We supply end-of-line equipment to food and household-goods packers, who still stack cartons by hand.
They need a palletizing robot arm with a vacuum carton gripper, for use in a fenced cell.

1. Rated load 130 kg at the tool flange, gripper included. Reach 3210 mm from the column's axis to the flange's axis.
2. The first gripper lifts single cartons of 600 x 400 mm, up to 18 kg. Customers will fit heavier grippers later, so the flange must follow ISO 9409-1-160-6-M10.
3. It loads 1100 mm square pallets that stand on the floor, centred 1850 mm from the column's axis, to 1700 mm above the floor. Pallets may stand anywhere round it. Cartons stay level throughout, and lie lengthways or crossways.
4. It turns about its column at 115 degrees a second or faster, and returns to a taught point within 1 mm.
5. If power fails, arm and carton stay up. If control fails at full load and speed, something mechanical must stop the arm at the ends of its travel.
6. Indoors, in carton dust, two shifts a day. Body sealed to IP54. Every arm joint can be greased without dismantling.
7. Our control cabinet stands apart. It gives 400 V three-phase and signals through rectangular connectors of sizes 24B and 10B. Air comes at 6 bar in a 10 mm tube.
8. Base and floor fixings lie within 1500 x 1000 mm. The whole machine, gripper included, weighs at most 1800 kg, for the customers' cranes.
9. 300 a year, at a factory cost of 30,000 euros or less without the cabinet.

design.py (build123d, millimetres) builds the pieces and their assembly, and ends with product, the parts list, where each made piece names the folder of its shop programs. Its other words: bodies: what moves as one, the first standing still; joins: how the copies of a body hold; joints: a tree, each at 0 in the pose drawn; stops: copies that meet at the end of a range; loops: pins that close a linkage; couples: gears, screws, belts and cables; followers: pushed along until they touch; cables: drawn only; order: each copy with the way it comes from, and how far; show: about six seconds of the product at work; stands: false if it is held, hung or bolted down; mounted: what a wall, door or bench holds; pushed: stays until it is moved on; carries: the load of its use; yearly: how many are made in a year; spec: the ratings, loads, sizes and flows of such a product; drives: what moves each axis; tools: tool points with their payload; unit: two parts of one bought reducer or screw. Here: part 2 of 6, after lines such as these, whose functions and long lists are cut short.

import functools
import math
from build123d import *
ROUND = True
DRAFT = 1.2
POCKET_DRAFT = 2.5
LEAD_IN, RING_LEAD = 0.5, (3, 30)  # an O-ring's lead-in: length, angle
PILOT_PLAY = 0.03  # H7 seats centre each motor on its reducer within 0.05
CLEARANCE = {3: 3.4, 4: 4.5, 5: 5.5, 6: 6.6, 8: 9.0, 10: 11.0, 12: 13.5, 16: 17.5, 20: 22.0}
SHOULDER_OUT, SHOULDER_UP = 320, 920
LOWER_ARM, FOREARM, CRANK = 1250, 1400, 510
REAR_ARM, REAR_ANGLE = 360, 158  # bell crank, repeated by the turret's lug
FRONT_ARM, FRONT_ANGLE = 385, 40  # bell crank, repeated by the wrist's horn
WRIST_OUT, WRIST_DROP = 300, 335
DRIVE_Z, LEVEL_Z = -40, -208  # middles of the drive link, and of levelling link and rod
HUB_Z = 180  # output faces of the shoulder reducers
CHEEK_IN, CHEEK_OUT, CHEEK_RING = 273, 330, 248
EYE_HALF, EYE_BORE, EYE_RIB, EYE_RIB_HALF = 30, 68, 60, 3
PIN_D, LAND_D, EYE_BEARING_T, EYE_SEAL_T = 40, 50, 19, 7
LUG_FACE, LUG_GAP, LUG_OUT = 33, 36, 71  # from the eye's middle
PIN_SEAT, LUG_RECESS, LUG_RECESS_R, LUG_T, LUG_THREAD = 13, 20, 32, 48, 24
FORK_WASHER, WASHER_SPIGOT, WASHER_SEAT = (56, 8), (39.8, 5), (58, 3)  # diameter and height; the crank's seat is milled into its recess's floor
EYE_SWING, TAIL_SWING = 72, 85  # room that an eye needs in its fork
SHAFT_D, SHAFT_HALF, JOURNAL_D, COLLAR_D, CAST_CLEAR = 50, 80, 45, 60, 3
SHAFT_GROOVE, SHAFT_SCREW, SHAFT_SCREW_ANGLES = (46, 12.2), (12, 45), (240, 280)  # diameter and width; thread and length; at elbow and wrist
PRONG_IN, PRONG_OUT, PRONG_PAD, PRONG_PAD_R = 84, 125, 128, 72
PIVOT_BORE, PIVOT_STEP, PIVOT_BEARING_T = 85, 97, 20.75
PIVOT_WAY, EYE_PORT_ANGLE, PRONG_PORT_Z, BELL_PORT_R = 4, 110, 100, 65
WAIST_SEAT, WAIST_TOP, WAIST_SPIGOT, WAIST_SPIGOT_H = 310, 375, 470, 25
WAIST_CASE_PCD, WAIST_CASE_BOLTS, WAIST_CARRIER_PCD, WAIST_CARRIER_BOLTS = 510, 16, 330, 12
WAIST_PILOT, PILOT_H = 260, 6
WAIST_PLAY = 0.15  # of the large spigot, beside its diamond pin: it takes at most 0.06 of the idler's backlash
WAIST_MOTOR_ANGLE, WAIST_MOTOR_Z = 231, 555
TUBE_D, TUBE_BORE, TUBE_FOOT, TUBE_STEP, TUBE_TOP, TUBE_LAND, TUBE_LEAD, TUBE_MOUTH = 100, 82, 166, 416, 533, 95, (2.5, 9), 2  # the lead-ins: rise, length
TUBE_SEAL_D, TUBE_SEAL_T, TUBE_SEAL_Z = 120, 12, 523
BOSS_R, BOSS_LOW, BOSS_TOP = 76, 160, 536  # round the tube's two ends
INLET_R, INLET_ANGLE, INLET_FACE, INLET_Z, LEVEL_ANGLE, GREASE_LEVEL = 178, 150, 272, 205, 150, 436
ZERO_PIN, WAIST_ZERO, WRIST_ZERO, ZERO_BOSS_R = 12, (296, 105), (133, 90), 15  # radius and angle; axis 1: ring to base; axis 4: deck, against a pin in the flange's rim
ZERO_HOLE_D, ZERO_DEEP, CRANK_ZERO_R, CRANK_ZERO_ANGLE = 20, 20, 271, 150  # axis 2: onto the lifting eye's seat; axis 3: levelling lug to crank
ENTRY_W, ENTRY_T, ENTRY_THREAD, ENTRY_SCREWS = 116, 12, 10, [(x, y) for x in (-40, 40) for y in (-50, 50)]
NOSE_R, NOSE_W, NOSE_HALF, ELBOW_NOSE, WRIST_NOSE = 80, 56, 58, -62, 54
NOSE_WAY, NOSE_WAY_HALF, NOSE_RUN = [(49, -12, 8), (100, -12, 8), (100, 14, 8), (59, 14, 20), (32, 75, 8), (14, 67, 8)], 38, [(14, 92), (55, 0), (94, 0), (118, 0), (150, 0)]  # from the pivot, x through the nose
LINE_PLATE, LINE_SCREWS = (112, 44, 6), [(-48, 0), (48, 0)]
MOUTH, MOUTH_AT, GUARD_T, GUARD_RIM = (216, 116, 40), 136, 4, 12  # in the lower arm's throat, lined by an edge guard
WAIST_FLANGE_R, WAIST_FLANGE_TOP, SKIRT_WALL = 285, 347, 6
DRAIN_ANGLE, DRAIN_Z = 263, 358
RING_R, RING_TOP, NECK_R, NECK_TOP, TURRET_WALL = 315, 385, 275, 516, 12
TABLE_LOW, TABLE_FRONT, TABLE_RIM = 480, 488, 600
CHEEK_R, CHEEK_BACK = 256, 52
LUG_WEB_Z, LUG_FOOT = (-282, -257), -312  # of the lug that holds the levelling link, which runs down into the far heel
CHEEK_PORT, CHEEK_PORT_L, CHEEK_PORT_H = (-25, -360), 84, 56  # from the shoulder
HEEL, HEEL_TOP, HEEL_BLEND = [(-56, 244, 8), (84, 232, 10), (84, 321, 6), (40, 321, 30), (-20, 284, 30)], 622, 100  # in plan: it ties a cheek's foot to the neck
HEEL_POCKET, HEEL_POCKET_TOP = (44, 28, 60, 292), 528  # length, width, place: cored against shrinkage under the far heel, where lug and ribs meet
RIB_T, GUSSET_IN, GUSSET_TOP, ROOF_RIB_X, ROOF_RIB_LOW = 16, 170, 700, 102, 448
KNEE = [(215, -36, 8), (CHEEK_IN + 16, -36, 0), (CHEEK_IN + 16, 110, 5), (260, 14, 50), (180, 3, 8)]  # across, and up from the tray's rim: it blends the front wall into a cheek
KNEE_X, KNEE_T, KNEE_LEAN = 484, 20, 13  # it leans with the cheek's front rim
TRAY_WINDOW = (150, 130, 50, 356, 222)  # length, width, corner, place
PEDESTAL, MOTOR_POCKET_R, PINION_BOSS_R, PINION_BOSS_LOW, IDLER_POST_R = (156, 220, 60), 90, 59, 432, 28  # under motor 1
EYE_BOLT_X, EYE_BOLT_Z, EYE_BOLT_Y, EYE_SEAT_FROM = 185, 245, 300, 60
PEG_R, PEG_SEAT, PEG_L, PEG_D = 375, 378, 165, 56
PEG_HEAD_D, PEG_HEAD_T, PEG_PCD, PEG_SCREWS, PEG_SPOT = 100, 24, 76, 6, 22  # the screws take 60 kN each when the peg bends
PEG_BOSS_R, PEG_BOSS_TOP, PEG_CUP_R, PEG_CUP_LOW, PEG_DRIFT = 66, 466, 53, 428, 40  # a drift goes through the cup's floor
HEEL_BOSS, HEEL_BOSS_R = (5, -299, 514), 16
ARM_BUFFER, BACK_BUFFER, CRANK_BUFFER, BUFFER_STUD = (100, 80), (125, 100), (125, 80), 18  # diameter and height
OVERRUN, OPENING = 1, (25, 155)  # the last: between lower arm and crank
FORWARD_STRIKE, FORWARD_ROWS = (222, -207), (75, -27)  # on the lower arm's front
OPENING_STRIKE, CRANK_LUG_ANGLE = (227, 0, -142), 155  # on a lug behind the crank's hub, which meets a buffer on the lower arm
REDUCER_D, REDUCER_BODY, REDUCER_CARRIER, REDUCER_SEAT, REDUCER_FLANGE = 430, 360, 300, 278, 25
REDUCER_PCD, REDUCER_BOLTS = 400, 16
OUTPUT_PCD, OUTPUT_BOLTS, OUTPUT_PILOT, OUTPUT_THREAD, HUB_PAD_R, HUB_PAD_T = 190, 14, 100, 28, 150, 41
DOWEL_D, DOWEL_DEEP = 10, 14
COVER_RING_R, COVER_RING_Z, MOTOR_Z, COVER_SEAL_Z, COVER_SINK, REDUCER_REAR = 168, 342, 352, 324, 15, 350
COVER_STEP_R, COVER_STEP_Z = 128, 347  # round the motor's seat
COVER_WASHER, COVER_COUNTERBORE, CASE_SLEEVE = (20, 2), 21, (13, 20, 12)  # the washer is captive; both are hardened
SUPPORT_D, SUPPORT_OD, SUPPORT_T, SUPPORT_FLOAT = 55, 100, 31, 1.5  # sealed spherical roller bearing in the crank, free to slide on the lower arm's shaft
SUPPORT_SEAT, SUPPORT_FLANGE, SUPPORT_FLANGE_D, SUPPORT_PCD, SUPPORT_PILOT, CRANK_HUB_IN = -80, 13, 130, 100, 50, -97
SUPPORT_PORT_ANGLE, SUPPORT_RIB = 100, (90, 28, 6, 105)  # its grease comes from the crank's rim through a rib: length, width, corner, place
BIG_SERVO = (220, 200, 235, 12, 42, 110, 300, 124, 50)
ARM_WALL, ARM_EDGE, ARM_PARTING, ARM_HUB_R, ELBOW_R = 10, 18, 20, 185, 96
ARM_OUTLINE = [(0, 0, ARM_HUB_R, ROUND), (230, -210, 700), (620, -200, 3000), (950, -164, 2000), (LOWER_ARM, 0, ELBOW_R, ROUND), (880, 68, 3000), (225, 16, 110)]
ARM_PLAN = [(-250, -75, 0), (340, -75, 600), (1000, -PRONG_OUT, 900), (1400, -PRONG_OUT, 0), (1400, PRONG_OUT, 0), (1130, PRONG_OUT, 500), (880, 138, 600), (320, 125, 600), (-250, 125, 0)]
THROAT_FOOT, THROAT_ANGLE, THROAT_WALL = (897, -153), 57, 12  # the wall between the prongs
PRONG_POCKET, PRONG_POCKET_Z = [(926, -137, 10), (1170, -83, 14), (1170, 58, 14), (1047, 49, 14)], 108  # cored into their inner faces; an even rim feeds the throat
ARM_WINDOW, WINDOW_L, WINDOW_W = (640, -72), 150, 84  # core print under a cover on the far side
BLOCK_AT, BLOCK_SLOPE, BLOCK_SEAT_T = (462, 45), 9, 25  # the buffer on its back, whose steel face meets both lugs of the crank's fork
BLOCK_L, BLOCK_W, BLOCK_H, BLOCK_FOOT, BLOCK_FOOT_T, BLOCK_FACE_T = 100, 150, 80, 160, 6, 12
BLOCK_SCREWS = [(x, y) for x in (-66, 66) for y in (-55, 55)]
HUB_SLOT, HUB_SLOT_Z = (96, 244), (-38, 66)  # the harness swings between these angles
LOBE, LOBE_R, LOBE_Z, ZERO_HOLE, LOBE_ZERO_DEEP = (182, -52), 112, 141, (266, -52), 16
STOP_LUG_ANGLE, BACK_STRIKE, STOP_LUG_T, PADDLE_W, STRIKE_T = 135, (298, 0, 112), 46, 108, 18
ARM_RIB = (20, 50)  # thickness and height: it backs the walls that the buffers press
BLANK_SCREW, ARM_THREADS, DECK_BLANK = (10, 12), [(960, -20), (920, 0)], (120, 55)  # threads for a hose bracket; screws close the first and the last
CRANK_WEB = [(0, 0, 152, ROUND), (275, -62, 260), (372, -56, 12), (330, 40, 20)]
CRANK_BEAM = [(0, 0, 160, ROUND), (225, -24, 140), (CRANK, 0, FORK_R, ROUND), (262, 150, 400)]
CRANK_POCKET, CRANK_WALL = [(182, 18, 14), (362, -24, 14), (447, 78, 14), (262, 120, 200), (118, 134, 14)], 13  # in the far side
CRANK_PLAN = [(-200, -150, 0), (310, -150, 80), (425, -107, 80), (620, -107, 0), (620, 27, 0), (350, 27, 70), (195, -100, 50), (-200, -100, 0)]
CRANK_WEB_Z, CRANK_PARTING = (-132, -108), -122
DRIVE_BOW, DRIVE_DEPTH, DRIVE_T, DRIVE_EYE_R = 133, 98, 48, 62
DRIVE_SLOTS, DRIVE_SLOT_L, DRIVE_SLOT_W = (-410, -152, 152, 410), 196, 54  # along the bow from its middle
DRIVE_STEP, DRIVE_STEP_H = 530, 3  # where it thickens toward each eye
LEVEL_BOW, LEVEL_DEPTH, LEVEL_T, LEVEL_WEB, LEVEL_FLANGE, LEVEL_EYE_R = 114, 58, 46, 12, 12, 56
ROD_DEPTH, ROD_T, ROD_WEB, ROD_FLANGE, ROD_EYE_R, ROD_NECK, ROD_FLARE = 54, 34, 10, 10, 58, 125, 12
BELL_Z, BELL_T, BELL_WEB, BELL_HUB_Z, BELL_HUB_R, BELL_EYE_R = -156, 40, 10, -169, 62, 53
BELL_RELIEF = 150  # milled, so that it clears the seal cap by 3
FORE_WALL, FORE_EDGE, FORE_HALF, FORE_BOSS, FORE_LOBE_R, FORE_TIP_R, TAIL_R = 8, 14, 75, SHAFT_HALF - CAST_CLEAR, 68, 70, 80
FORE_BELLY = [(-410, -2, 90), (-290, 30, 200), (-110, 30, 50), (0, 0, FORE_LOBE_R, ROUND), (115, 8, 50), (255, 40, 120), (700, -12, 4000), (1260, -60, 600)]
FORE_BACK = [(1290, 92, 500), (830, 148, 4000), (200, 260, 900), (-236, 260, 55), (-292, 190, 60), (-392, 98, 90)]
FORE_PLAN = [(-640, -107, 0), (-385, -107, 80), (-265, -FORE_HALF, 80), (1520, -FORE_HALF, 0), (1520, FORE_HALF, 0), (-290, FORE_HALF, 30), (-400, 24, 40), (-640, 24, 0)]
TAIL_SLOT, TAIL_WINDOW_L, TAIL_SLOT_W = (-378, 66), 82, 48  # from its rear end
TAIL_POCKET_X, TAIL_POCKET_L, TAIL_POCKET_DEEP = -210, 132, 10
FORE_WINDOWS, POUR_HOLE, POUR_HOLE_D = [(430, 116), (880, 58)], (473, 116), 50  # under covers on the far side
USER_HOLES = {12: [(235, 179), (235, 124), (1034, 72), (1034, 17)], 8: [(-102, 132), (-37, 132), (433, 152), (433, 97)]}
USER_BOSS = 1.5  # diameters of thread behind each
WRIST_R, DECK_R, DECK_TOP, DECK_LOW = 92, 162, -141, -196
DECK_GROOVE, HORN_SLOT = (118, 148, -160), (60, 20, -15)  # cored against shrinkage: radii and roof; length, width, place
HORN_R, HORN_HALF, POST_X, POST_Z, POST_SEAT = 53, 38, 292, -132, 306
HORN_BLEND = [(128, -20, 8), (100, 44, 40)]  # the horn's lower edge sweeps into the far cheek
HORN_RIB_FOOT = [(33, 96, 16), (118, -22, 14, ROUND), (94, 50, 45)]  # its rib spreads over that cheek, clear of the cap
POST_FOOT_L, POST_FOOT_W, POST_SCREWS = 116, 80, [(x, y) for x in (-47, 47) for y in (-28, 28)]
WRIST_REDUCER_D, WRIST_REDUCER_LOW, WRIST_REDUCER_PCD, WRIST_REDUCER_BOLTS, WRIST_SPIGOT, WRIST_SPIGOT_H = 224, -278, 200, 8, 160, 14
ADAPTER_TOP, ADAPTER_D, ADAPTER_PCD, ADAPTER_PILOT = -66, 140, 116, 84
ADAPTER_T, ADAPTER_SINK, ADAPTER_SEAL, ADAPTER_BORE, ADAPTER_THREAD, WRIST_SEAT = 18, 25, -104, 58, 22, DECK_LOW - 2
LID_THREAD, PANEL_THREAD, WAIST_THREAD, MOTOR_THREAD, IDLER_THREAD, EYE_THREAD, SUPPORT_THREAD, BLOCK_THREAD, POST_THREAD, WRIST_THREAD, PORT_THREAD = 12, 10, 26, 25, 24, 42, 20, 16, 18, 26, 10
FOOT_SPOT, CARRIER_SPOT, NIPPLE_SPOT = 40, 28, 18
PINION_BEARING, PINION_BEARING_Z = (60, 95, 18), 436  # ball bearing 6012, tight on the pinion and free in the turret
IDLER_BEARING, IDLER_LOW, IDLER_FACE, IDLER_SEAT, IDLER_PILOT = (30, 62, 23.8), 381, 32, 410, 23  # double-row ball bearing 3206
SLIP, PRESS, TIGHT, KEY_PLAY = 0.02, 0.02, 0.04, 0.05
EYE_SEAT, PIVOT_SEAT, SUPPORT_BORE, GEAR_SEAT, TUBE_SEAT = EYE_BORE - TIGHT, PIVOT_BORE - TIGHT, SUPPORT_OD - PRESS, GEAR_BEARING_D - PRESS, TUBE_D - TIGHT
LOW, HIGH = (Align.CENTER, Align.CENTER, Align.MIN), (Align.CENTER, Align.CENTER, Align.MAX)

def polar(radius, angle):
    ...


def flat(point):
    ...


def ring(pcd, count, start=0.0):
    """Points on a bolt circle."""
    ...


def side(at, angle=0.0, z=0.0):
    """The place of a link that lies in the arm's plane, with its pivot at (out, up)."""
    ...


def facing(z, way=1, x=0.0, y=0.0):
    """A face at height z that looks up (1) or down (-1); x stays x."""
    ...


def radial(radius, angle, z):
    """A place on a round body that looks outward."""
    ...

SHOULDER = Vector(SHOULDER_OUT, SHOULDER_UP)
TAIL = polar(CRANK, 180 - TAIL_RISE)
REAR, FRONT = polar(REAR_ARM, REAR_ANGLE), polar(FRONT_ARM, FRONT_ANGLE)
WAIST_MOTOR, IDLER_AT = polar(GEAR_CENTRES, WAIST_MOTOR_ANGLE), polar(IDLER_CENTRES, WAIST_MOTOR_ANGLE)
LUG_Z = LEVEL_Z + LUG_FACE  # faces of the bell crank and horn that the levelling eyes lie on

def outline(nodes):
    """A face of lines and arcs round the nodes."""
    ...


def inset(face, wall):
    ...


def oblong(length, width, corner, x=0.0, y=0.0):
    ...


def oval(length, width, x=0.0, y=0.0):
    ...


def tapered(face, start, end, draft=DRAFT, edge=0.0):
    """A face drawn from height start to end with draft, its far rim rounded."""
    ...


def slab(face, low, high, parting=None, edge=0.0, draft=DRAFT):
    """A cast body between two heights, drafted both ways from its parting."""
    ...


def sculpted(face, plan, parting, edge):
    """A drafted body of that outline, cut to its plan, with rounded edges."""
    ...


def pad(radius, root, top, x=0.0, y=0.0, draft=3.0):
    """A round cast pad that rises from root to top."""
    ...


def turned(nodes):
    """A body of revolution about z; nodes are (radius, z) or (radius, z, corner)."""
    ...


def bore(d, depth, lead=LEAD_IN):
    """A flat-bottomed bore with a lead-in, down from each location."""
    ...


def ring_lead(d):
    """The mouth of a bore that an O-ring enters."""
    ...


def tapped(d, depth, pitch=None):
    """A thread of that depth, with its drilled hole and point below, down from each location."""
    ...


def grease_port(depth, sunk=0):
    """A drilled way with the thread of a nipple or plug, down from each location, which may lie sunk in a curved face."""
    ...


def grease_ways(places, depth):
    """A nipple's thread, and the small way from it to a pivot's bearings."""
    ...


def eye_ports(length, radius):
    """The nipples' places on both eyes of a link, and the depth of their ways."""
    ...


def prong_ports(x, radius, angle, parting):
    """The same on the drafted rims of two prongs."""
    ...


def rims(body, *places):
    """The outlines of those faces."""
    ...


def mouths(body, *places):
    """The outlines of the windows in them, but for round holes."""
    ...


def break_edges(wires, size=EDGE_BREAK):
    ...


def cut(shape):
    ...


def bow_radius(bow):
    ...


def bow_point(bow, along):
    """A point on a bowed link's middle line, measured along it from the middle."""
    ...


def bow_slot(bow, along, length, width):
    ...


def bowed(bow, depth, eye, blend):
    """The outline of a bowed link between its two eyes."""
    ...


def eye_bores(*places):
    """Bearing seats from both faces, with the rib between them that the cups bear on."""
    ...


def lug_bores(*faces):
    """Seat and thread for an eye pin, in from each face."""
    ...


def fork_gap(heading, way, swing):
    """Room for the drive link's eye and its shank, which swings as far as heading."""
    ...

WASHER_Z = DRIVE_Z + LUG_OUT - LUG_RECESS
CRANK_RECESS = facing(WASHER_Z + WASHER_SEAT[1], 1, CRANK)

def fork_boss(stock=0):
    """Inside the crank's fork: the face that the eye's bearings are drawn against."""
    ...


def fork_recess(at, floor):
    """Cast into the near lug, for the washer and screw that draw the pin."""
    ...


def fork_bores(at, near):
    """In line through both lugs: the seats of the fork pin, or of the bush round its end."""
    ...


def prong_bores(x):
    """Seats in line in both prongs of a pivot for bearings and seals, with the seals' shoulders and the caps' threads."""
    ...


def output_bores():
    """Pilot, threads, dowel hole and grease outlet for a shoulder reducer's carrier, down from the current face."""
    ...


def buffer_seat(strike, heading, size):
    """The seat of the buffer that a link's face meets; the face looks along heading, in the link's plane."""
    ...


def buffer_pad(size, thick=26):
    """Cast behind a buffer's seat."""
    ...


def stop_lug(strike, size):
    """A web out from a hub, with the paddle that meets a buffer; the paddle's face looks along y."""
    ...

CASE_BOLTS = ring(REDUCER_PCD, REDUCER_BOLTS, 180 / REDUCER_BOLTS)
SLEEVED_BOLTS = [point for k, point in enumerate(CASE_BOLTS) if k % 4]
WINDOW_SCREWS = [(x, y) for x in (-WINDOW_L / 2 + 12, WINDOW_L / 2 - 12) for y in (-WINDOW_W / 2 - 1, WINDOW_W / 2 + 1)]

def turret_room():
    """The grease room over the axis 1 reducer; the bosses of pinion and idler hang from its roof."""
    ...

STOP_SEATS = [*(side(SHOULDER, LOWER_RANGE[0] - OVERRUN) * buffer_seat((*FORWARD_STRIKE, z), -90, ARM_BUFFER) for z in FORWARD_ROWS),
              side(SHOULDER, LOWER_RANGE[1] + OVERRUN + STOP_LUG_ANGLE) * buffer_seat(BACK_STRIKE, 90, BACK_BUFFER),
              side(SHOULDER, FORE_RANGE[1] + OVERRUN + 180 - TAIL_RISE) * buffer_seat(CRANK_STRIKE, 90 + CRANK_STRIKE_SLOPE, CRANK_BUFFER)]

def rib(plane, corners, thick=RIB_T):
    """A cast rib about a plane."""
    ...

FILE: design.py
def turret_ribs():
    """They lead the cheeks' pull and the blows on buffers and peg into the neck."""
    near, far, back, crank = (seat.position for seat in STOP_SEATS)
    floor, wall = TABLE_LOW + 8, TABLE_FRONT - 16
    with BuildPart() as ribs:
        add([slab(outline([(x, way * y, r) for x, y, r in HEEL][::way]), TABLE_LOW + 3, HEEL_TOP, edge=5, draft=0) for way in (1, -1)])
        with Locations((CHEEK_BACK + 3 - HEEL_BLEND, 0, HEEL_TOP)):
            Cylinder(HEEL_BLEND, 2 * CHEEK_OUT, rotation=(90, 0, 0), mode=Mode.SUBTRACT)
        for way in (1, -1):
            add(rib(Plane.YZ.offset(CHEEK_BACK + 13), [(way * y, z) for y, z in ((GUSSET_IN, NECK_TOP - 8), (CHEEK_IN + 30, NECK_TOP - 8), (CHEEK_IN + 30, GUSSET_TOP + 50))][::way]))
            add(Pos(KNEE_X, 0, TABLE_RIM) * Rot(0, KNEE_LEAN, 0) * Plane.YZ.location * slab(outline([(way * y, z, r) for y, z, r in KNEE][::way]), -KNEE_T / 2, KNEE_T / 2, draft=0))
        add(rib(Plane.YZ.offset(wall + 3), [(-CHEEK_IN - 20, TABLE_RIM - 22, 5), (CHEEK_IN + 20, TABLE_RIM - 22, 5), (CHEEK_IN + 20, TABLE_RIM + 2, 5), (far.Y + 70, far.Z, 200), (near.Y - 70, far.Z, 200), (-CHEEK_IN - 20, TABLE_RIM + 2, 5)], RIB_T + 8))
        add(STOP_SEATS[1] * tapered(outline([(x, 0, ARM_BUFFER[0] / 2 + 2, ROUND) for x in (0, far.Y - near.Y)]), 0, -24, 0, 6))
        add([rib(Plane.XZ.offset(-seat.Y), [(wall, floor - 12), (seat.X + 50, seat.Z - 14), (wall, seat.Z - 8)], RIB_T + 8) for seat in (near, far)])
        add([seat * buffer_pad(size) for seat, size in zip(STOP_SEATS[2:], (BACK_BUFFER, CRANK_BUFFER))])
        add(rib(Plane.XZ.offset(-back.Y), [(195, floor), (wall + 8, floor), (wall + 8, back.Z - 16), (back.X + 8, back.Z + 58), (back.X + 8, back.Z - 72, 5), (back.X - 40, back.Z - 80, 60)], 2 * RIB_T + 2))
        add(rib(Plane.XZ.offset(-crank.Y), [(crank.X - 10, NECK_TOP - 8), (crank.X + 70, NECK_TOP - 8), (crank.X + 44, crank.Z - 4), (crank.X - 44, crank.Z - 16)]))
        add(rib(Plane(STOP_SEATS[3] * Rot(90, 0, 0)), [(44, -8), (-60, -8), (crank.Y - CHEEK_OUT + 6, -74), (crank.Y - CHEEK_OUT + 6, -131), (150, -131), (150, -106), (58, -78, 50)]))
        add(Pos(PEG_R, 0) * turned([(0, RING_TOP + 6), (PEG_BOSS_R, RING_TOP + 6), (PEG_BOSS_R - 2, PEG_BOSS_TOP, 4), (0, PEG_BOSS_TOP)]))
        add(rib(Plane.YZ.offset(PEG_R), [(-114, RING_TOP + 10), (114, RING_TOP + 10), (114, PEG_BOSS_TOP - 6), (-114, PEG_BOSS_TOP - 6)], RIB_T + 4))
    return ribs.part


@functools.cache
def turret_body(stock=0):
    front = TABLE_FRONT - SHOULDER_OUT
    cheek = outline([(CHEEK_BACK - SHOULDER_OUT, TABLE_LOW - SHOULDER_UP, 12), (front, TABLE_LOW - SHOULDER_UP, 12), (0, 0, CHEEK_R, ROUND)])
    recess = outline([(CHEEK_BACK - SHOULDER_OUT + 18, TABLE_RIM - SHOULDER_UP - 100, 14), (front - 20, TABLE_RIM - SHOULDER_UP - 100, 14), (front - 20, TABLE_RIM - SHOULDER_UP - 40, 100), (front + 22, -190, 14), (CHEEK_BACK - SHOULDER_OUT + 18, -120, 14)])
    shoulder = outline([(EYE_SEAT_FROM - 30, 100, 10), (EYE_BOLT_X + 34, 100, 10), (EYE_BOLT_X + 34, EYE_BOLT_Z + 3, 6), (EYE_SEAT_FROM - 30, EYE_BOLT_Z + 3, 10)])
    lug = outline([(REAR.X, REAR.Y, 52, ROUND), (-255, -150, 150), (-262, LUG_FOOT, 10), (-238, LUG_FOOT, 10), (-215, -150, 150), (-215, 100, 10), (-130, 205, 10)])
    skirt = [(WAIST_FLANGE_R, WAIST_SEAT + 22, 6), (NECK_R, WAIST_FLANGE_TOP, 12), (NECK_R, RING_TOP + 24, 5), (RING_R - SKIRT_WALL, RING_TOP - 4, 5), (RING_R - SKIRT_WALL, WAIST_SEAT + 2), (RING_R, WAIST_SEAT + 2), (RING_R, RING_TOP, 8)]
    with BuildPart() as turret:
        add(turned([(0, WAIST_SEAT - stock), (WAIST_FLANGE_R, WAIST_SEAT - stock), *skirt, (NECK_R, RING_TOP + 35, 20), (NECK_R, NECK_TOP, 14), (BOSS_R + 4, NECK_TOP, 8), (BOSS_R, BOSS_TOP, 2), (0, BOSS_TOP)]))
        add(WAIST_DRAIN * pad(12, NECK_R - RING_R - 5, 0, draft=0))
        add(pad(ZERO_BOSS_R, WAIST_SEAT + 4, RING_TOP + 30, *flat(polar(*WAIST_ZERO)), 0))
        with Locations(side(SHOULDER)):
            for way in (1, -1):
                with BuildPart(mode=Mode.PRIVATE) as wall:
                    add(tapered(cheek, way * CHEEK_IN, way * CHEEK_OUT, edge=14))
                    add(tapered(shoulder, way * (CHEEK_IN + 2), way * (CHEEK_OUT - 5), 0, 5))
                    cut(tapered(recess, way * (CHEEK_IN - 1), way * (CHEEK_OUT - TURRET_WALL), POCKET_DRAFT, 8))
                    add(pad(REDUCER_D / 2 + 19, way * (CHEEK_OUT - 8), way * CHEEK_RING))
                add(wall.part)
            add(slab(lug, *LUG_WEB_Z, edge=8))
            add(pad(44, -CHEEK_IN, LEVEL_Z - LUG_GAP, REAR.X, REAR.Y))
            add(pad(LAND_D / 2 - 1, -CHEEK_IN, LEVEL_Z - LUG_FACE + stock, REAR.X, REAR.Y, 1))
            add(pad(30, -CHEEK_IN, LEVEL_Z - LUG_FACE - LUG_T - 3, REAR.X, REAR.Y))
        with BuildPart(mode=Mode.PRIVATE) as tray:  # ties the cheeks to the neck
            middle, long = (CHEEK_BACK + TABLE_FRONT) / 2, TABLE_FRONT - CHEEK_BACK - 8
            add(slab(oblong(long, 2 * CHEEK_OUT - 12, 12, middle), TABLE_LOW + 2, TABLE_RIM, TABLE_LOW + 20, edge=5))
            add(tapered(oblong(280, 250, 40, TABLE_FRONT - 148), TABLE_LOW + 10, RING_TOP, 3, 22))
            cut(tapered(oblong(long + 60, 2 * CHEEK_OUT - 2 * TURRET_WALL - 4, 14, middle - 48), TABLE_RIM + 1, TABLE_LOW + 17, DRAFT, 8))
            neck = turned([(0, RING_TOP), (RING_R - 3, RING_TOP), (NECK_R + 3, RING_TOP + 28), (NECK_R + 3, NECK_TOP), (0, NECK_TOP)])
            cut(tapered(oblong(240, 212, 26, TABLE_FRONT - 146), TABLE_LOW + 22, RING_TOP + 16, 3, 12) - neck)
            cut([slab(oblong(*TRAY_WINDOW[:4], way * TRAY_WINDOW[4]), TABLE_LOW, TABLE_LOW + 22) for way in (1, -1)])
        add(tray.part)
        add(turret_ribs())
        cut(tapered(oval(*HEEL_POCKET), TABLE_LOW - 1, HEEL_POCKET_TOP, POCKET_DRAFT, 8))
        add(pad(PEG_BOSS_R - 2, RING_TOP + 6, PEG_SEAT, PEG_R))
        cut(Pos(PEG_R, 0) * turned([(0, PEG_SEAT - 1), (PEG_DRIFT / 2, PEG_SEAT - 1), (PEG_DRIFT / 2, PEG_CUP_LOW), (PEG_CUP_R, PEG_CUP_LOW, 3), (PEG_CUP_R + 1, PEG_BOSS_TOP + 1), (0, PEG_BOSS_TOP + 1)]))
        add(Pos(HEEL_BOSS) * radial(0, WAIST_MOTOR_ANGLE, 0) * pad(HEEL_BOSS_R, -8, 5))
        with Locations(Pos(WAIST_MOTOR) * Rot(0, 0, WAIST_MOTOR_ANGLE)):
            add(tapered(oblong(BIG_SERVO[0] + 8, BIG_SERVO[0] + 8, 16), NECK_TOP - 16, WAIST_MOTOR_Z + stock))
            add(tapered(oblong(*PEDESTAL), NECK_TOP - 8, RING_TOP + 6, 0))
    return turret.part


def cheek_ports():
    """Cable holes under the shoulder motors."""
    return side(SHOULDER) * Solid.extrude(Pos(0, 0, CHEEK_IN) * oval(CHEEK_PORT_L, CHEEK_PORT_H, *CHEEK_PORT), (0, 0, 80)), side(SHOULDER) * Solid.extrude(Pos(0, 0, -CHEEK_IN) * oval(CHEEK_PORT_L, CHEEK_PORT_H, *CHEEK_PORT), (0, 0, -80))


CHEEKS = [side(SHOULDER), side(SHOULDER) * Rot(0, 180, 0)]
WAIST_MOTOR_SEAT = Pos(WAIST_MOTOR.X, WAIST_MOTOR.Y, WAIST_MOTOR_Z) * Rot(0, 0, WAIST_MOTOR_ANGLE)
TURRET_LUG = side(SHOULDER + REAR, 0, LEVEL_Z - LUG_FACE)
EYE_BOLT_SEATS = [Pos(SHOULDER_OUT + EYE_BOLT_X, y, SHOULDER_UP + EYE_BOLT_Z) for y in (-EYE_BOLT_Y, EYE_BOLT_Y)]
WAIST_VENT, WAIST_LEVEL, WAIST_DRAIN = Pos(-170, 110, NECK_TOP - 1), radial(NECK_R, LEVEL_ANGLE, GREASE_LEVEL), radial(RING_R + 2, DRAIN_ANGLE, DRAIN_Z)
IDLER_POST, PEG_SCREW_SEAT = facing(IDLER_SEAT, -1, *flat(IDLER_AT)), Pos(PEG_R, 0, PEG_CUP_LOW - 2)
TURRET_ZEROS = [Pos(*flat(polar(*WAIST_ZERO)), RING_TOP + 30), side(SHOULDER + polar(CRANK_ZERO_R, CRANK_ZERO_ANGLE), 0, LUG_WEB_Z[1])]
LUG_ZERO_MOUTH = TURRET_ZEROS[1] * facing(LUG_WEB_Z[0] - LUG_WEB_Z[1], -1)
TURRET_ZERO_SIZES, DRAIN_DEEP = [(ZERO_PIN, RING_TOP + 30 - WAIST_SEAT), (ZERO_HOLE_D, LUG_WEB_Z[1] - LUG_WEB_Z[0] + 6)], RING_R - NECK_R + TURRET_WALL + 4


def make_turret():
    with BuildPart() as turret:
        add(turret_body())
        cut(turret_room())
        cut(cheek_ports())
        break_edges(rims(turret, WAIST_MOTOR_SEAT))
        with Locations(facing(WAIST_SEAT, -1)):
            bore(WAIST_SPIGOT + WAIST_PLAY, WAIST_SPIGOT_H + 3, 0)
            ring_lead(WAIST_SPIGOT + WAIST_PLAY)
            with Locations(*ring(WAIST_CASE_PCD, WAIST_CASE_BOLTS, 180 / WAIST_CASE_BOLTS)):
                tapped(12, WAIST_THREAD)
            with Locations((WAIST_CASE_PCD / 2, 0)):
                bore(DOWEL_D, DOWEL_DEEP, 0)
        with Locations(facing(NECK_TOP - TURRET_WALL, -1)):
            bore(TUBE_SEAL_D, TUBE_SEAL_Z - NECK_TOP + TURRET_WALL, 0)
            bore(TUBE_LAND + 4, 60, 0)
        with Locations(*CHEEKS), Locations(facing(CHEEK_OUT)):
            bore(REDUCER_D + 0.4, CHEEK_OUT - REDUCER_SEAT)
            bore(REDUCER_BODY + PILOT_PLAY, CHEEK_OUT - CHEEK_RING + 1, 0)
            with Locations(*CASE_BOLTS):
                bore(12, CHEEK_OUT - CHEEK_RING + 1, 0)
        with Locations(*CHEEKS), Locations(facing(REDUCER_SEAT, 1, REDUCER_PCD / 2)):
            bore(DOWEL_D, DOWEL_DEEP, 0)
        with Locations(WAIST_MOTOR_SEAT):
            bore(BIG_SERVO[1] + PILOT_PLAY, PILOT_H)
            bore(PINION_BEARING[1] + SLIP, WAIST_MOTOR_Z - PINION_BOSS_LOW + 1, 0)
            with Locations(*ring(BIG_SERVO[2], 4, 45)):
                tapped(12, MOTOR_THREAD)
        with Locations(IDLER_POST):
            bore(IDLER_BEARING[0], IDLER_PILOT, 0)
            tapped(10, IDLER_PILOT + IDLER_THREAD)
        with Locations(facing(PEG_SEAT, -1, PEG_R)):
            bore(PEG_HEAD_D, PEG_HEAD_T, 0)
        with Locations(facing(PEG_CUP_LOW, 1, PEG_R)), Locations(*ring(PEG_PCD, PEG_SCREWS)):
            bore(PEG_SPOT, PEG_CUP_LOW - PEG_SCREW_SEAT.position.Z, 0)
            bore(CLEARANCE[12], PEG_CUP_LOW - PEG_SEAT, 0)
        lug_bores(TURRET_LUG)
        with Locations(*STOP_SEATS):
            tapped(12, BUFFER_STUD + 3)
        with Locations(*EYE_BOLT_SEATS):
            Box(2 * (EYE_BOLT_X - EYE_SEAT_FROM), 80, 30, align=LOW, mode=Mode.SUBTRACT)
            tapped(24, EYE_THREAD)
        with Locations(WAIST_VENT):
            Cylinder(NIPPLE_SPOT / 2, 2, align=LOW, mode=Mode.SUBTRACT)
        with Locations(WAIST_VENT, WAIST_LEVEL):
            grease_port(TURRET_WALL + 2)
        with Locations(WAIST_DRAIN):
            grease_port(DRAIN_DEEP)
        for place, (d, deep) in zip(TURRET_ZEROS, TURRET_ZERO_SIZES):
            with Locations(place):
                bore(d, deep)
        with Locations(LUG_ZERO_MOUTH):
            bore(ZERO_HOLE_D, 2 * LEAD_IN)
        with Locations(facing(BOSS_TOP)), Locations(*ENTRY_SCREWS):
            tapped(5, ENTRY_THREAD)
    return turret.part


ARM_THROAT = [(700, -215, 0), (1400, -215, 0), (1400, 160, 0), (*flat(Vector(THROAT_FOOT) + polar(370, THROAT_ANGLE)), 0), (*THROAT_FOOT, 20)]
THROAT = Plane(Vector(THROAT_FOOT) + polar(MOUTH_AT, THROAT_ANGLE), polar(1, THROAT_ANGLE), polar(1, THROAT_ANGLE - 90)).location
BLOCK_PLANE = Pos(BLOCK_AT) * Rot(0, 0, BLOCK_SLOPE)
BLOCK_SEAT = BLOCK_PLANE * Pos(0, (DRIVE_Z - ARM_PARTING) * math.tan(math.radians(DRAFT)), DRIVE_Z) * Rot(-90 - DRAFT, 0, 0)
ELBOW_PORTS = prong_ports(LOWER_ARM, ELBOW_R, 0, ARM_PARTING)


def block_pad():
    """Under the block buffer."""
    return BLOCK_PLANE * slab(oblong(BLOCK_FOOT + 10, BLOCK_SEAT_T, 5, 0, -BLOCK_SEAT_T / 2), DRIVE_Z - BLOCK_W / 2 - 3, DRIVE_Z + BLOCK_W / 2 + 3, ARM_PARTING, 2)

@functools.cache
def lower_arm_room():
    """The hollow in the lower arm and the gap of its fork, with the harness ports."""
    with BuildPart() as room:
        add(sculpted(inset(outline(ARM_OUTLINE), ARM_WALL), inset(outline(ARM_PLAN), ARM_WALL), ARM_PARTING, ARM_EDGE - ARM_WALL))
        extrude(offset(outline(ARM_THROAT), THROAT_WALL, mode=Mode.PRIVATE), 200, both=True, mode=Mode.SUBTRACT)
        add(pad(HUB_PAD_R - 8, 100, HUB_Z - HUB_PAD_T))
        add(tapered(outline([(60, -20, 76, ROUND), (LOBE[0] - 24, LOBE[1] + 6, LOBE_R - 24, ROUND)]), 108, LOBE_Z - ARM_WALL - 2, 8, 5))
        add(tapered(Face(Wire.make_circle(OUTPUT_PCD / 2 - 22)), 120, HUB_Z - 20, 6, 6))
        cut(Rot(0, 0, STOP_LUG_ANGLE) * stop_lug(BACK_STRIKE, BACK_BUFFER))
        cut(pad(SUPPORT_FLANGE_D / 2 + 8, SUPPORT_SEAT, SUPPORT_SEAT + 32))
        front, far = FORWARD_STRIKE[1] + ARM_WALL + ARM_RIB[1], ARM_PLAN[0][1] + ARM_WALL + ARM_RIB[1]
        cut(rib(Plane.YZ.offset(FORWARD_STRIKE[0] - 12), [(-230, -90), (110, -90), (110, 140), (46, 140), (0, far, 40), (front, far, 40), (front, 140), (-230, 140)], ARM_RIB[0]))
        cut([block_pad(), rib(Plane.YZ.offset(BLOCK_AT[0] + 6), [(-20, -95), (40, -95), (40, 140), (-6, 140)], ARM_RIB[0])])
        add(slab(outline(ARM_THROAT), -PRONG_IN, PRONG_IN, ARM_PARTING, 6, 0))
        add(slab(outline(PRONG_POCKET), -PRONG_POCKET_Z, PRONG_POCKET_Z, ARM_PARTING, 6))
        add(THROAT * tapered(oblong(*MOUTH), 1, -THROAT_WALL - 1, 0))
        cut([Rot(0, 0, angle + way * 4) * slab(oblong(18, 76, 8, ARM_HUB_R - 15), -70, 120, draft=0) for angle, way in zip(HUB_SLOT, (-1, 1))])  # jambs of the harness slot
        add(slab(outline([(-20, 0, 36), (*flat(polar(230, HUB_SLOT[0])), 36), (-200, 215, 150), (-270, -170, 100), (*flat(polar(230, HUB_SLOT[1])), 36)]), *HUB_SLOT_Z, ARM_PARTING, 32))
        add(tapered(oval(WINDOW_L, WINDOW_W - 16, *ARM_WINDOW), -40, -150))
    return room.part


ARM_SLOPE = math.degrees(math.atan2(ARM_PLAN[2][1] - ARM_PLAN[1][1], ARM_PLAN[2][0] - ARM_PLAN[1][0]))
ARM_COVER = Pos(*ARM_WINDOW, ARM_PLAN[1][1] + (ARM_WINDOW[0] - ARM_PLAN[1][0]) * math.tan(math.radians(ARM_SLOPE))) * Rot(0, -ARM_SLOPE, 0) * Rot(180, 0, 0)
OPENED = Rot(0, 0, OPENING[1] + OVERRUN + CRANK_LUG_ANGLE)
OPENING_STOP = OPENED * buffer_seat(OPENING_STRIKE, 90, CRANK_BUFFER) * Rot(0, -DRAFT, 0)


def opening_bracket():
    """On the lower arm's far side: the seat of the buffer that keeps the elbow from opening flat, and the web behind it."""
    x, y, z = OPENING_STRIKE
    root, tip, face = ARM_PLAN[0][1] + 4, z - CRANK_BUFFER[0] / 2, y + CRANK_BUFFER[1]
    with BuildPart() as bracket:
        for level, long, wide in ((root, 150, STOP_LUG_T - 14), (tip + 6, 16, STOP_LUG_T - 22)):
            with BuildSketch(Plane.XY.offset(level)):
                add(oblong(wide, long, 7, x, face + 12 + long / 2))
        loft()
        add(tapered(oblong(CRANK_BUFFER[0] + 8, STRIKE_T + 4, 8, x, face + STRIKE_T / 2 + 2 - (root - z) * math.tan(math.radians(DRAFT))), root, tip, edge=4))
    return OPENED * bracket.part


@functools.cache
def arm_threads():
    """The mouths of the threads in the lower arm's back."""
    shell = sculpted(outline(ARM_OUTLINE), outline(ARM_PLAN), ARM_PARTING, ARM_EDGE)
    found = [shell.find_intersection_points(Axis((x, ARM_HUB_R, z), (0, -1, 0)))[0] for x, z in ARM_THREADS]
    return [Plane(point, z_dir=normal).location * Pos(0, 0, 0.05) for point, normal in found]


@functools.cache
def lower_arm_body(stock=0):
    with BuildPart() as arm:
        add(sculpted(outline(ARM_OUTLINE), outline(ARM_PLAN), ARM_PARTING, ARM_EDGE))
        add(pad(HUB_PAD_R + 10, 115, HUB_Z + stock, draft=8))
        add(tapered(outline([(60, -20, 90, ROUND), (*LOBE, LOBE_R, ROUND)]), 118, LOBE_Z, 8, 6))
        add(pad(SUPPORT_FLANGE_D / 2 + 6, -70, SUPPORT_SEAT - stock))
        for way in (1, -1):
            add(pad(PRONG_PAD_R, way * (PRONG_OUT - 5), way * (PRONG_PAD + stock), LOWER_ARM))
        add(block_pad())
        add(Rot(0, 0, STOP_LUG_ANGLE) * stop_lug(BACK_STRIKE, BACK_BUFFER))
        add(opening_bracket())
    return arm.part


def make_lower_arm():
    with BuildPart() as arm:
        add(lower_arm_body())
        break_edges(rims(arm, facing(HUB_Z), facing(SUPPORT_SEAT), facing(PRONG_PAD), facing(-PRONG_PAD)))
        cut(lower_arm_room())
        with Locations(facing(HUB_Z)):
            output_bores()
        with Locations(facing(SUPPORT_SEAT, -1)):
            bore(SUPPORT_PILOT, PILOT_H + 2)
            with Locations(*ring(SUPPORT_PCD, 6)):
                tapped(10, SUPPORT_THREAD)
        prong_bores(LOWER_ARM)
        grease_ways(*ELBOW_PORTS)
        with Locations(facing(LOBE_Z, 1, *ZERO_HOLE)):
            bore(ZERO_HOLE_D, LOBE_ZERO_DEEP, 0)
        with Locations(ARM_COVER), Locations(*WINDOW_SCREWS):
            tapped(6, ARM_WALL + 3)
        with Locations(BLOCK_SEAT), Locations(*BLOCK_SCREWS):
            tapped(8, BLOCK_THREAD)
        with Locations(OPENING_STOP):
            tapped(12, BUFFER_STUD + 3)
        with Locations(*arm_threads()):
            tapped(*BLANK_SCREW)
    return arm.part


CRANK_ZERO = facing(CRANK_PLAN[0][1] - 4, -1, CRANK_ZERO_R)
SUPPORT_PORTS = [radial(CRANK_BEAM[0][2], SUPPORT_PORT_ANGLE, CRANK_HUB_IN - 1 - SUPPORT_T / 2)], CRANK_BEAM[0][2] - SUPPORT_OD / 2 + 1


def crank_gap():
    return Pos(CRANK, 0) * fork_gap(-138, -1, EYE_SWING)


@functools.cache
def crank_body(stock=0):
    with BuildPart() as crank:
        add(sculpted(outline(CRANK_BEAM), outline(CRANK_PLAN), CRANK_PARTING, 10))
        add(slab(outline(CRANK_WEB), *CRANK_WEB_Z, CRANK_PARTING, 6))
        add(pad(HUB_PAD_R, CRANK_WEB_Z[0], -HUB_Z - stock))
        add(Rot(0, 0, CRANK_LUG_ANGLE) * stop_lug(OPENING_STRIKE, CRANK_BUFFER))
        cut(tapered(Face(Wire.make_circle(HUB_PAD_R - 10)), CRANK_HUB_IN, HUB_PAD_T - HUB_Z, 6, 8))
        add(pad(SUPPORT_OD / 2 + 20, HUB_PAD_T - HUB_Z - 1, CRANK_HUB_IN + stock))
        add(Rot(0, 0, SUPPORT_PORT_ANGLE) * tapered(oblong(*SUPPORT_RIB), HUB_PAD_T - HUB_Z - 1, CRANK_HUB_IN - 4, 3))
        with BuildPart(mode=Mode.SUBTRACT):
            add(tapered(outline(CRANK_POCKET), -155, 20, POCKET_DRAFT))
            extrude(Plane.XZ * Pos(CRANK_WALL, -CRANK_WALL) * outline([(x, z - 30 * (z < -100), r) for x, z, r in CRANK_PLAN]), 400, both=True, mode=Mode.INTERSECT)
        add(pad(ZERO_HOLE_D, CRANK_PARTING, CRANK_ZERO.position.Z, CRANK_ZERO_R))
        add(pad(46, DRIVE_Z + 60, DRIVE_Z + LUG_OUT, CRANK))
        add(pad(46, DRIVE_Z - 60, DRIVE_Z - LUG_OUT, CRANK))
        cut(fork_recess(Vector(CRANK, 0), CRANK_RECESS.position.Z))
    return crank.part


def make_crank():
    with BuildPart() as crank:
        add(crank_body())
        break_edges(rims(crank, facing(-HUB_Z)))
        cut(crank_gap())
        add(fork_boss())
        fork_bores(Vector(CRANK, 0), PIN_D)
        with Locations(CRANK_RECESS):
            bore(*WASHER_SEAT, 0)
        with Locations(facing(-HUB_Z, -1)):
            output_bores()
        with Locations(facing(CRANK_HUB_IN)):
            bore(SUPPORT_BORE, SUPPORT_T + 1)
            bore(SUPPORT_OD - 14, SUPPORT_T + 6, 0)
        with Locations(*SUPPORT_PORTS[0]):
            grease_port(SUPPORT_PORTS[1] - 14)
            bore(PIVOT_WAY, SUPPORT_PORTS[1], 0)
        with Locations(CRANK_ZERO):
            bore(ZERO_HOLE_D, ZERO_DEEP, 0)
    return crank.part


DRIVE_PORTS, LEVEL_PORTS, ROD_PORTS = eye_ports(LOWER_ARM, DRIVE_EYE_R), eye_ports(LOWER_ARM, LEVEL_EYE_R), eye_ports(FOREARM, ROD_EYE_R)
BELL_PORTS = [radial(BELL_PORT_R, -90, BELL_HUB_Z)], BELL_PORT_R - EYE_RIB / 2 + 1


def drive_step():
    """The thicker end of the drive link, round its first eye."""
    middle, heading = bow_point(DRIVE_BOW, -DRIVE_STEP), math.degrees(DRIVE_STEP / bow_radius(DRIVE_BOW))
    return outline([(0, 0, DRIVE_DEPTH / 2 - 6, ROUND), *((*flat(middle + polar(DRIVE_DEPTH / 2 - 10, heading + turn)), 6) for turn in (-90, 90))])


@functools.cache
def drive_link_body(stock=0):
    with BuildPart() as link:
        add(slab(bowed(DRIVE_BOW, DRIVE_DEPTH, DRIVE_EYE_R, 120), -DRIVE_T / 2, DRIVE_T / 2, edge=7))
        for along in DRIVE_SLOTS:
            for way in (1, -1):
                cut(tapered(bow_slot(DRIVE_BOW, along, DRIVE_SLOT_L, DRIVE_SLOT_W), way * DRIVE_T / 2, 0, POCKET_DRAFT))
        step = slab(drive_step(), -DRIVE_T / 2 - DRIVE_STEP_H, DRIVE_T / 2 + DRIVE_STEP_H, edge=2)
        add([step, step.mirror(Plane.YZ.offset(LOWER_ARM / 2))])
        for x in (0, LOWER_ARM):
            for way in (1, -1):
                add(pad(DRIVE_EYE_R - 10, way * (DRIVE_T / 2 - 1), way * (EYE_HALF + stock), x))
    return link.part


def make_drive_link():
    with BuildPart() as link:
        add(drive_link_body())
        break_edges(rims(link, facing(EYE_HALF), facing(-EYE_HALF)))
        eye_bores((0, 0), (LOWER_ARM, 0))
        grease_ways(*DRIVE_PORTS)
    return link.part


@functools.cache
def levelling_link_body(stock=0):
    with BuildPart() as link:
        add(slab(bowed(LEVEL_BOW, LEVEL_DEPTH, LEVEL_EYE_R, 160), -LEVEL_T / 2, LEVEL_T / 2, edge=6))
        for way in (1, -1):
            cut(tapered(bow_slot(LEVEL_BOW, 0, LOWER_ARM - 110, LEVEL_DEPTH - 2 * LEVEL_FLANGE + 4), way * LEVEL_T / 2, way * LEVEL_WEB / 2, 6, 3))
            for x in (0, LOWER_ARM):
                add(pad(LEVEL_EYE_R - 6, way * (LEVEL_T / 2 - 1), way * (EYE_HALF + stock), x))
    return link.part


def make_levelling_link():
    with BuildPart() as link:
        add(levelling_link_body())
        break_edges(rims(link, facing(EYE_HALF), facing(-EYE_HALF)))
        eye_bores((0, 0), (LOWER_ARM, 0))
        grease_ways(*LEVEL_PORTS)
    return link.part


@functools.cache
def bell_crank_body(stock=0):
    arms = outline([(0, 0, BELL_HUB_R, ROUND), (FRONT.X, FRONT.Y, BELL_EYE_R, ROUND), (-12, 66, 130), (REAR.X, REAR.Y, BELL_EYE_R, ROUND)])
    with BuildPart() as bell:
        add(slab(arms, BELL_Z - BELL_T / 2 + 3, BELL_Z + BELL_T / 2, BELL_Z, 5))
        for length, angle in ((REAR_ARM, REAR_ANGLE), (FRONT_ARM, FRONT_ANGLE)):
            for way in (1, -1):
                cut(Rot(0, 0, angle) * tapered(oblong(length - 135, 76, 22, length / 2 + 10), BELL_Z + way * (BELL_T / 2 + 1), BELL_Z + way * BELL_WEB / 2, 6, 5))
            end = polar(length, angle)
            add(tapered(Pos(end) * Face(Wire.make_circle(BELL_EYE_R - 1.5)), BELL_Z, LUG_Z + LUG_T, edge=5))
            add(pad(BELL_EYE_R - 10, BELL_Z, LUG_Z - stock, end.X, end.Y))
        add(pad(BELL_HUB_R - 6, BELL_Z, BELL_HUB_Z - EYE_HALF - stock))
        add(tapered(oblong(26, 20, 4, 0, 10 - BELL_PORT_R), BELL_Z, BELL_HUB_Z - 12, edge=2))
    return bell.part


def make_bell_crank():
    with BuildPart() as bell:
        add(bell_crank_body())
        break_edges(rims(bell, facing(LUG_Z), facing(BELL_HUB_Z - EYE_HALF)))
        with Locations(facing(BELL_Z + BELL_T / 2)):
            bore(BELL_RELIEF, BELL_Z + BELL_T / 2 - BELL_HUB_Z - EYE_HALF, 0)
        eye_bores((0, 0, BELL_HUB_Z))
        grease_ways(*BELL_PORTS)
        lug_bores(*(facing(LUG_Z, -1, p.X, p.Y) for p in (REAR, FRONT)))
        with Locations(facing(LUG_Z + LUG_T, 1, REAR.X, REAR.Y)):
            bore(PIN_D, 10, 0)
    return bell.part


def flared(start, depth, corner):
    """The outline of the rod's shank, or of its recess, which widens toward both eyes."""
    half = [(start, -depth / 2 - (ROD_NECK - start) * math.tan(math.radians(ROD_FLARE)), corner), (ROD_NECK, -depth / 2, 300)]
    edge = [*half, *((FOREARM - x, y, r) for x, y, r in half[::-1])]
    return outline([*edge, *((x, -y, r) for x, y, r in edge[::-1])])


@functools.cache
def rod_body(stock=0):
    with BuildPart() as rod:
        add(slab(flared(20, ROD_DEPTH, 8), -ROD_T / 2, ROD_T / 2, edge=5))
        add([Pos(x, 0) * slab(Face(Wire.make_circle(ROD_EYE_R)), 2 - EYE_HALF, EYE_HALF - 2, edge=4) for x in (0, FOREARM)])
        for way in (1, -1):
            cut(tapered(flared(ROD_EYE_R + 14, ROD_DEPTH - 2 * ROD_FLANGE, 10), way * ROD_T / 2, way * ROD_WEB / 2, 6, 3))
            for x in (0, FOREARM):
                add(pad(ROD_EYE_R - 6, way * (EYE_HALF - 3), way * (EYE_HALF + stock), x))
    return rod.part


def make_rod():
    with BuildPart() as rod:
        add(rod_body())
        break_edges(rims(rod, facing(EYE_HALF), facing(-EYE_HALF)))
        eye_bores((0, 0), (FOREARM, 0))
        grease_ways(*ROD_PORTS)
    return rod.part


NOSES = [Rot(0, 0, ELBOW_NOSE), Pos(FOREARM, 0) * Rot(0, 0, WRIST_NOSE)]
NOSE_SEATS = [nose * radial(NOSE_R, 0, 0) for nose in NOSES]
SHAFT_SCREW_WAYS = [Pos(x, 0) * radial(FORE_TIP_R + 1, angle, 0) for x, angle in zip((0, FOREARM), SHAFT_SCREW_ANGLES)]
SHAFT_SCREW_DEEP = FORE_TIP_R + 1 - SHAFT_GROOVE[0] / 2


def forearm_outline():
    return outline([(TAIL.X, TAIL.Y, TAIL_R, ROUND), *FORE_BELLY, (FOREARM, 0, FORE_TIP_R, ROUND), *FORE_BACK])


def tail_pocket(grow=0):
    return oblong(TAIL_POCKET_L + 2 * grow, TAIL_SLOT_W + 2 * grow, 10 + grow, TAIL_POCKET_X, TAIL_SLOT[1])


def tail_gap():
    return Pos(TAIL) * fork_gap(314, 1, TAIL_SWING)


@functools.cache
def forearm_room():
    """The hollow in the forearm, with its windows and harness ports."""
    with BuildPart() as room:
        add(sculpted(inset(forearm_outline(), FORE_WALL), inset(outline(FORE_PLAN), FORE_WALL), 0, FORE_EDGE - FORE_WALL))
        extrude(oblong(400, 600, 0, TAIL_SLOT[0] - 206), 200, both=True, mode=Mode.SUBTRACT)
        extrude(outline([(0, 0, 48, ROUND), (-140, -100, 0), (140, -100, 0)]), 200, both=True, mode=Mode.SUBTRACT)
        extrude(outline([(FOREARM, 0, 42, ROUND), (FOREARM - 50, -100, 0), (FOREARM + 130, -100, 0)]), 200, both=True, mode=Mode.SUBTRACT)
        cut(tapered(tail_pocket(FORE_WALL), FORE_HALF, FORE_HALF - TAIL_POCKET_DEEP - FORE_WALL, POCKET_DRAFT, 6))
        add(slab(oval(TAIL_WINDOW_L - 4, TAIL_SLOT_W - 4, TAIL_SLOT[0] + TAIL_WINDOW_L / 2, TAIL_SLOT[1]), -135, 100, 0))
        add([nose * slab(outline(NOSE_WAY), -NOSE_WAY_HALF, NOSE_WAY_HALF, edge=5) for nose in NOSES])
        for (x, y), length in zip(FORE_WINDOWS, (WINDOW_L / 2, WINDOW_L)):
            add(tapered(oval(length, WINDOW_W - 16, x + (length - WINDOW_L) / 2, y), -40, -FORE_HALF - 40))
        cut([pad(1.3 * d, FORE_HALF - 1, FORE_HALF - USER_BOSS * d, x, y) for d, points in USER_HOLES.items() for x, y in points])
    return room.part


@functools.cache
def forearm_body():
    with BuildPart() as arm:
        add(sculpted(forearm_outline(), outline(FORE_PLAN), 0, FORE_EDGE))
        for way in (1, -1):
            for x in (0, FOREARM):
                add(pad(50, way * (FORE_HALF - 3), way * FORE_BOSS, x))
            add(tapered(Pos(TAIL) * Face(Wire.make_circle(TAIL_R - 4)), DRIVE_Z + way * 50, DRIVE_Z + way * LUG_OUT, edge=5))
        add([nose * slab(oblong(30, NOSE_W, 5, NOSE_R - 15), -NOSE_HALF, NOSE_HALF, edge=2, draft=0) for nose in NOSES])
        cut(tapered(tail_pocket(), FORE_HALF + 1, FORE_HALF - TAIL_POCKET_DEEP, 8, 4))
        cut(fork_recess(TAIL, WASHER_Z - CAST_CLEAR))
    return arm.part


FORE_COVERS = [facing(-FORE_HALF, -1, x, y) for x, y in FORE_WINDOWS]


def make_forearm():
    with BuildPart() as arm:
        add(forearm_body())
        cut(forearm_room())
        cut(tail_gap())
        fork_bores(TAIL, LAND_D)
        with Locations((0, 0), (FOREARM, 0)):
            Cylinder(SHAFT_D / 2, 2 * FORE_BOSS, mode=Mode.SUBTRACT)
        with Locations(*SHAFT_SCREW_WAYS):
            bore(SHAFT_SCREW[0], SHAFT_SCREW_DEEP, 0)
        for d, points in USER_HOLES.items():
            with Locations(facing(FORE_HALF)), Locations(*points):
                tapped(d, USER_BOSS * d + 2)
        with Locations(facing(-FORE_HALF, -1, *POUR_HOLE)):
            bore(POUR_HOLE_D, FORE_WALL + 1, 0)
        with Locations(*FORE_COVERS), Locations(*WINDOW_SCREWS):
            tapped(6, FORE_WALL + 4)
        with Locations(*NOSE_SEATS), Locations(*LINE_SCREWS):
            tapped(5, ENTRY_THREAD)
    return arm.part


DECK = Pos(WRIST_OUT, 0) * Rot(-90, 0, 0)  # axis 4 in the wrist: z up
POST_PLACE = Pos(POST_X, POST_SEAT, POST_Z) * Rot(-90, 0, 0)
DECK_ZERO, WRIST_BLANK = DECK * facing(DECK_GROOVE[2], -1, *flat(polar(*WRIST_ZERO))), DECK * Pos(*DECK_BLANK, DECK_TOP - 2)
WRIST_PORTS = prong_ports(0, WRIST_R, 180, 0)


@functools.cache
def wrist_casting(stock=0):
    cheek = outline([(0, 0, WRIST_R, ROUND), (130, DECK_LOW + 4, 40), (WRIST_OUT, DECK_LOW + 4, 14), (WRIST_OUT, DECK_TOP - 3, 14), (250, DECK_TOP - 3, 70)])
    gap = outline([(-200, -250, 0), (-10, -250, 0), (130, DECK_TOP - 12, 40), (400, DECK_TOP - 12, 0), (400, 200, 0), (-200, 200, 0)])
    horn = outline([(12, 30, 46, ROUND), *HORN_BLEND, (FRONT.X - 6, FRONT.Y + 8, HORN_HALF, ROUND)])
    rib = outline([*HORN_RIB_FOOT, (FRONT.X - 6, FRONT.Y + 8, 30, ROUND)])
    with BuildPart() as wrist:
        add(slab(cheek, -PRONG_OUT, PRONG_OUT, edge=12))
        cut(slab(gap, -PRONG_IN, PRONG_IN, edge=6))
        add(DECK * turned([(0, DECK_LOW), (DECK_R, DECK_LOW, 5), (DECK_R, DECK_TOP - 2, 6), (0, DECK_TOP - 2)]))
        add(DECK * pad(WRIST_REDUCER_D / 2 + 4, DECK_LOW + 5, WRIST_SEAT - stock))
        add(DECK * pad(ADAPTER_D / 2 + 6, DECK_TOP - 5, DECK_TOP + stock, draft=45))  # facing leaves its rim blunt
        add(slab(horn, -PRONG_OUT + 2, -92, edge=7))
        add(tapered(rib, -110, -140, 5, 9))
        add(slab(Pos(FRONT) * Face(Wire.make_circle(HORN_R)), LUG_Z + 4, -96, POST_Z, 6))
        add(pad(HORN_R - 10, POST_Z, LUG_Z - stock, FRONT.X, FRONT.Y))
        add(slab(outline([(POST_X - 40, FRONT.Y, 6), (POST_X + 40, FRONT.Y, 6), (POST_X + POST_FOOT_L / 2, POST_SEAT - 32, 20), (POST_X + POST_FOOT_L / 2, POST_SEAT + stock, 0), (POST_X - POST_FOOT_L / 2, POST_SEAT + stock, 0), (POST_X - POST_FOOT_L / 2, POST_SEAT - 32, 20)]), POST_Z - POST_FOOT_W / 2 + 2, POST_Z + POST_FOOT_W / 2 - 2, draft=0))
        for way in (1, -1):
            add(pad(PRONG_PAD_R, way * (PRONG_OUT - 5), way * (PRONG_PAD + stock)))
        inner, outer, roof = DECK_GROOVE
        cut(DECK * turned([(inner - 1, DECK_LOW - 10), (outer + 1, DECK_LOW - 10), (outer, roof, 8), (inner, roof, 8)]))
        cut(POST_PLACE * tapered(oblong(*HORN_SLOT[:2], 8, 0, HORN_SLOT[2]), 10, -150, 0))
    return wrist.part


def make_wrist_body():
    with BuildPart() as wrist:
        add(wrist_casting())
        break_edges(rims(wrist, facing(PRONG_PAD), facing(-PRONG_PAD), facing(LUG_Z), DECK * facing(WRIST_SEAT), POST_PLACE) + mouths(wrist, POST_PLACE))
        prong_bores(0)
        grease_ways(*WRIST_PORTS)
        lug_bores(facing(LUG_Z, -1, FRONT.X, FRONT.Y))
        with Locations(DECK * facing(WRIST_SEAT, -1)):
            bore(WRIST_SPIGOT + PILOT_PLAY, WRIST_SPIGOT_H + 1, 0)
            ring_lead(WRIST_SPIGOT + PILOT_PLAY)
            bore(ADAPTER_PILOT + PILOT_PLAY, DECK_TOP - WRIST_SEAT, 0)
            with Locations(*ring(WRIST_REDUCER_PCD, WRIST_REDUCER_BOLTS, 180 / WRIST_REDUCER_BOLTS)):
                tapped(10, WRIST_THREAD)
            with Locations(*ring(ADAPTER_PCD, 4, 45)):
                bore(15, ADAPTER_SINK, 0)
                bore(CLEARANCE[8], DECK_TOP - WRIST_SEAT, 0)
        with Locations(POST_PLACE), Locations(*POST_SCREWS):
            tapped(8, POST_THREAD)
        with Locations(DECK_ZERO):
            bore(ZERO_PIN, DECK_TOP - DECK_GROOVE[2], 0)
        with Locations(WRIST_BLANK):
            bore(BLANK_SCREW[0], DECK_TOP - DECK_GROOVE[2], 0)
    return wrist.part


def cover_body(stock=0):
    with BuildPart() as cover:
        add(slab(Face(Wire.make_circle(REDUCER_D / 2 + stock)), COVER_LOW - stock, CHEEK_OUT + stock, COVER_ROOF, draft=DRAFT if stock else 0))
        add(pad(COVER_RING_R, CHEEK_OUT, CHEEK_OUT + 3, draft=0))
        add(tapered(Face(Wire.make_circle(COVER_RING_R)), CHEEK_OUT + 3, COVER_RING_Z, 3, 5))
        add(tapered(Face(Wire.make_circle(COVER_STEP_R)), COVER_RING_Z - 1, COVER_STEP_Z, 3, 3))
        add(tapered(oblong(BIG_SERVO[0] + 6, BIG_SERVO[0] + 6, 20), COVER_RING_Z - 1, MOTOR_Z + stock, 3))
        cut(tapered(Face(Wire.make_circle(COVER_RING_R - 8)), COVER_LOW - 4, COVER_ROOF, 8, 5))
    return cover.part


COVER_LOW = REDUCER_SEAT + REDUCER_FLANGE
COVER_ROOF = COVER_LOW + 13
COVER_PORTS = [(0, 142), (0, -142)]  # grease nipple and vent; the outlet is in the hub behind the reducer


def make_shoulder_cover():
    with BuildPart() as cover:
        add(cover_body())
        break_edges(rims(cover, facing(COVER_LOW), facing(CHEEK_OUT), facing(MOTOR_Z)))
        with Locations(facing(COVER_LOW, -1)):
            bore(REDUCER_REAR + PILOT_PLAY, 5)
        with Locations(facing(MOTOR_Z)):
            bore(BIG_SERVO[1] + PILOT_PLAY, PILOT_H)
            bore(PIVOT_BORE, MOTOR_Z - COVER_SEAL_Z, 0)
            bore(COLLAR_D + 6, MOTOR_Z - COVER_LOW, 0)
            with Locations(*ring(BIG_SERVO[2], 4, 45)):
                tapped(12, MOTOR_THREAD)
        with Locations(facing(CHEEK_OUT)), Locations(*CASE_BOLTS[::4]):
            bore(COVER_COUNTERBORE, COVER_SINK)
            bore(CLEARANCE[12], CHEEK_OUT - COVER_LOW, 0)
        with Locations(facing(CHEEK_OUT)), Locations(*SLEEVED_BOLTS):
            bore(COVER_COUNTERBORE, CHEEK_OUT - COVER_LOW)
        with Locations(facing(COVER_RING_Z)), Locations(*COVER_PORTS):
            tapped(10, COVER_RING_Z - COVER_LOW - 10, 1)
    return cover.part


# ---------------------------------------------------------------- turned pieces; a profile lists (radius, z) from the axis round

def lathe(profile):
    """Revolves a half section about z."""
    with BuildSketch(Plane.XZ, mode=Mode.PRIVATE) as half:
        Polygon(*profile, align=None)
    revolve(half.sketch, Axis.Z)


PIN_R, LAND_R, CONE_BACK = (PIN_D - SLIP) / 2, (LAND_D - SLIP) / 2, EYE_RIB_HALF + EYE_BEARING_T
PIN_TIP, CUP_BACK = LUG_FACE + PIN_SEAT - 1, PIVOT_STEP + 1 + PIVOT_BEARING_T

JOURNAL_R = (JOURNAL_D + PRESS) / 2
SHAFT_STEP, SHAFT_END, JOURNAL_END = -119, BELL_HUB_Z - CONE_BACK + 1, 117
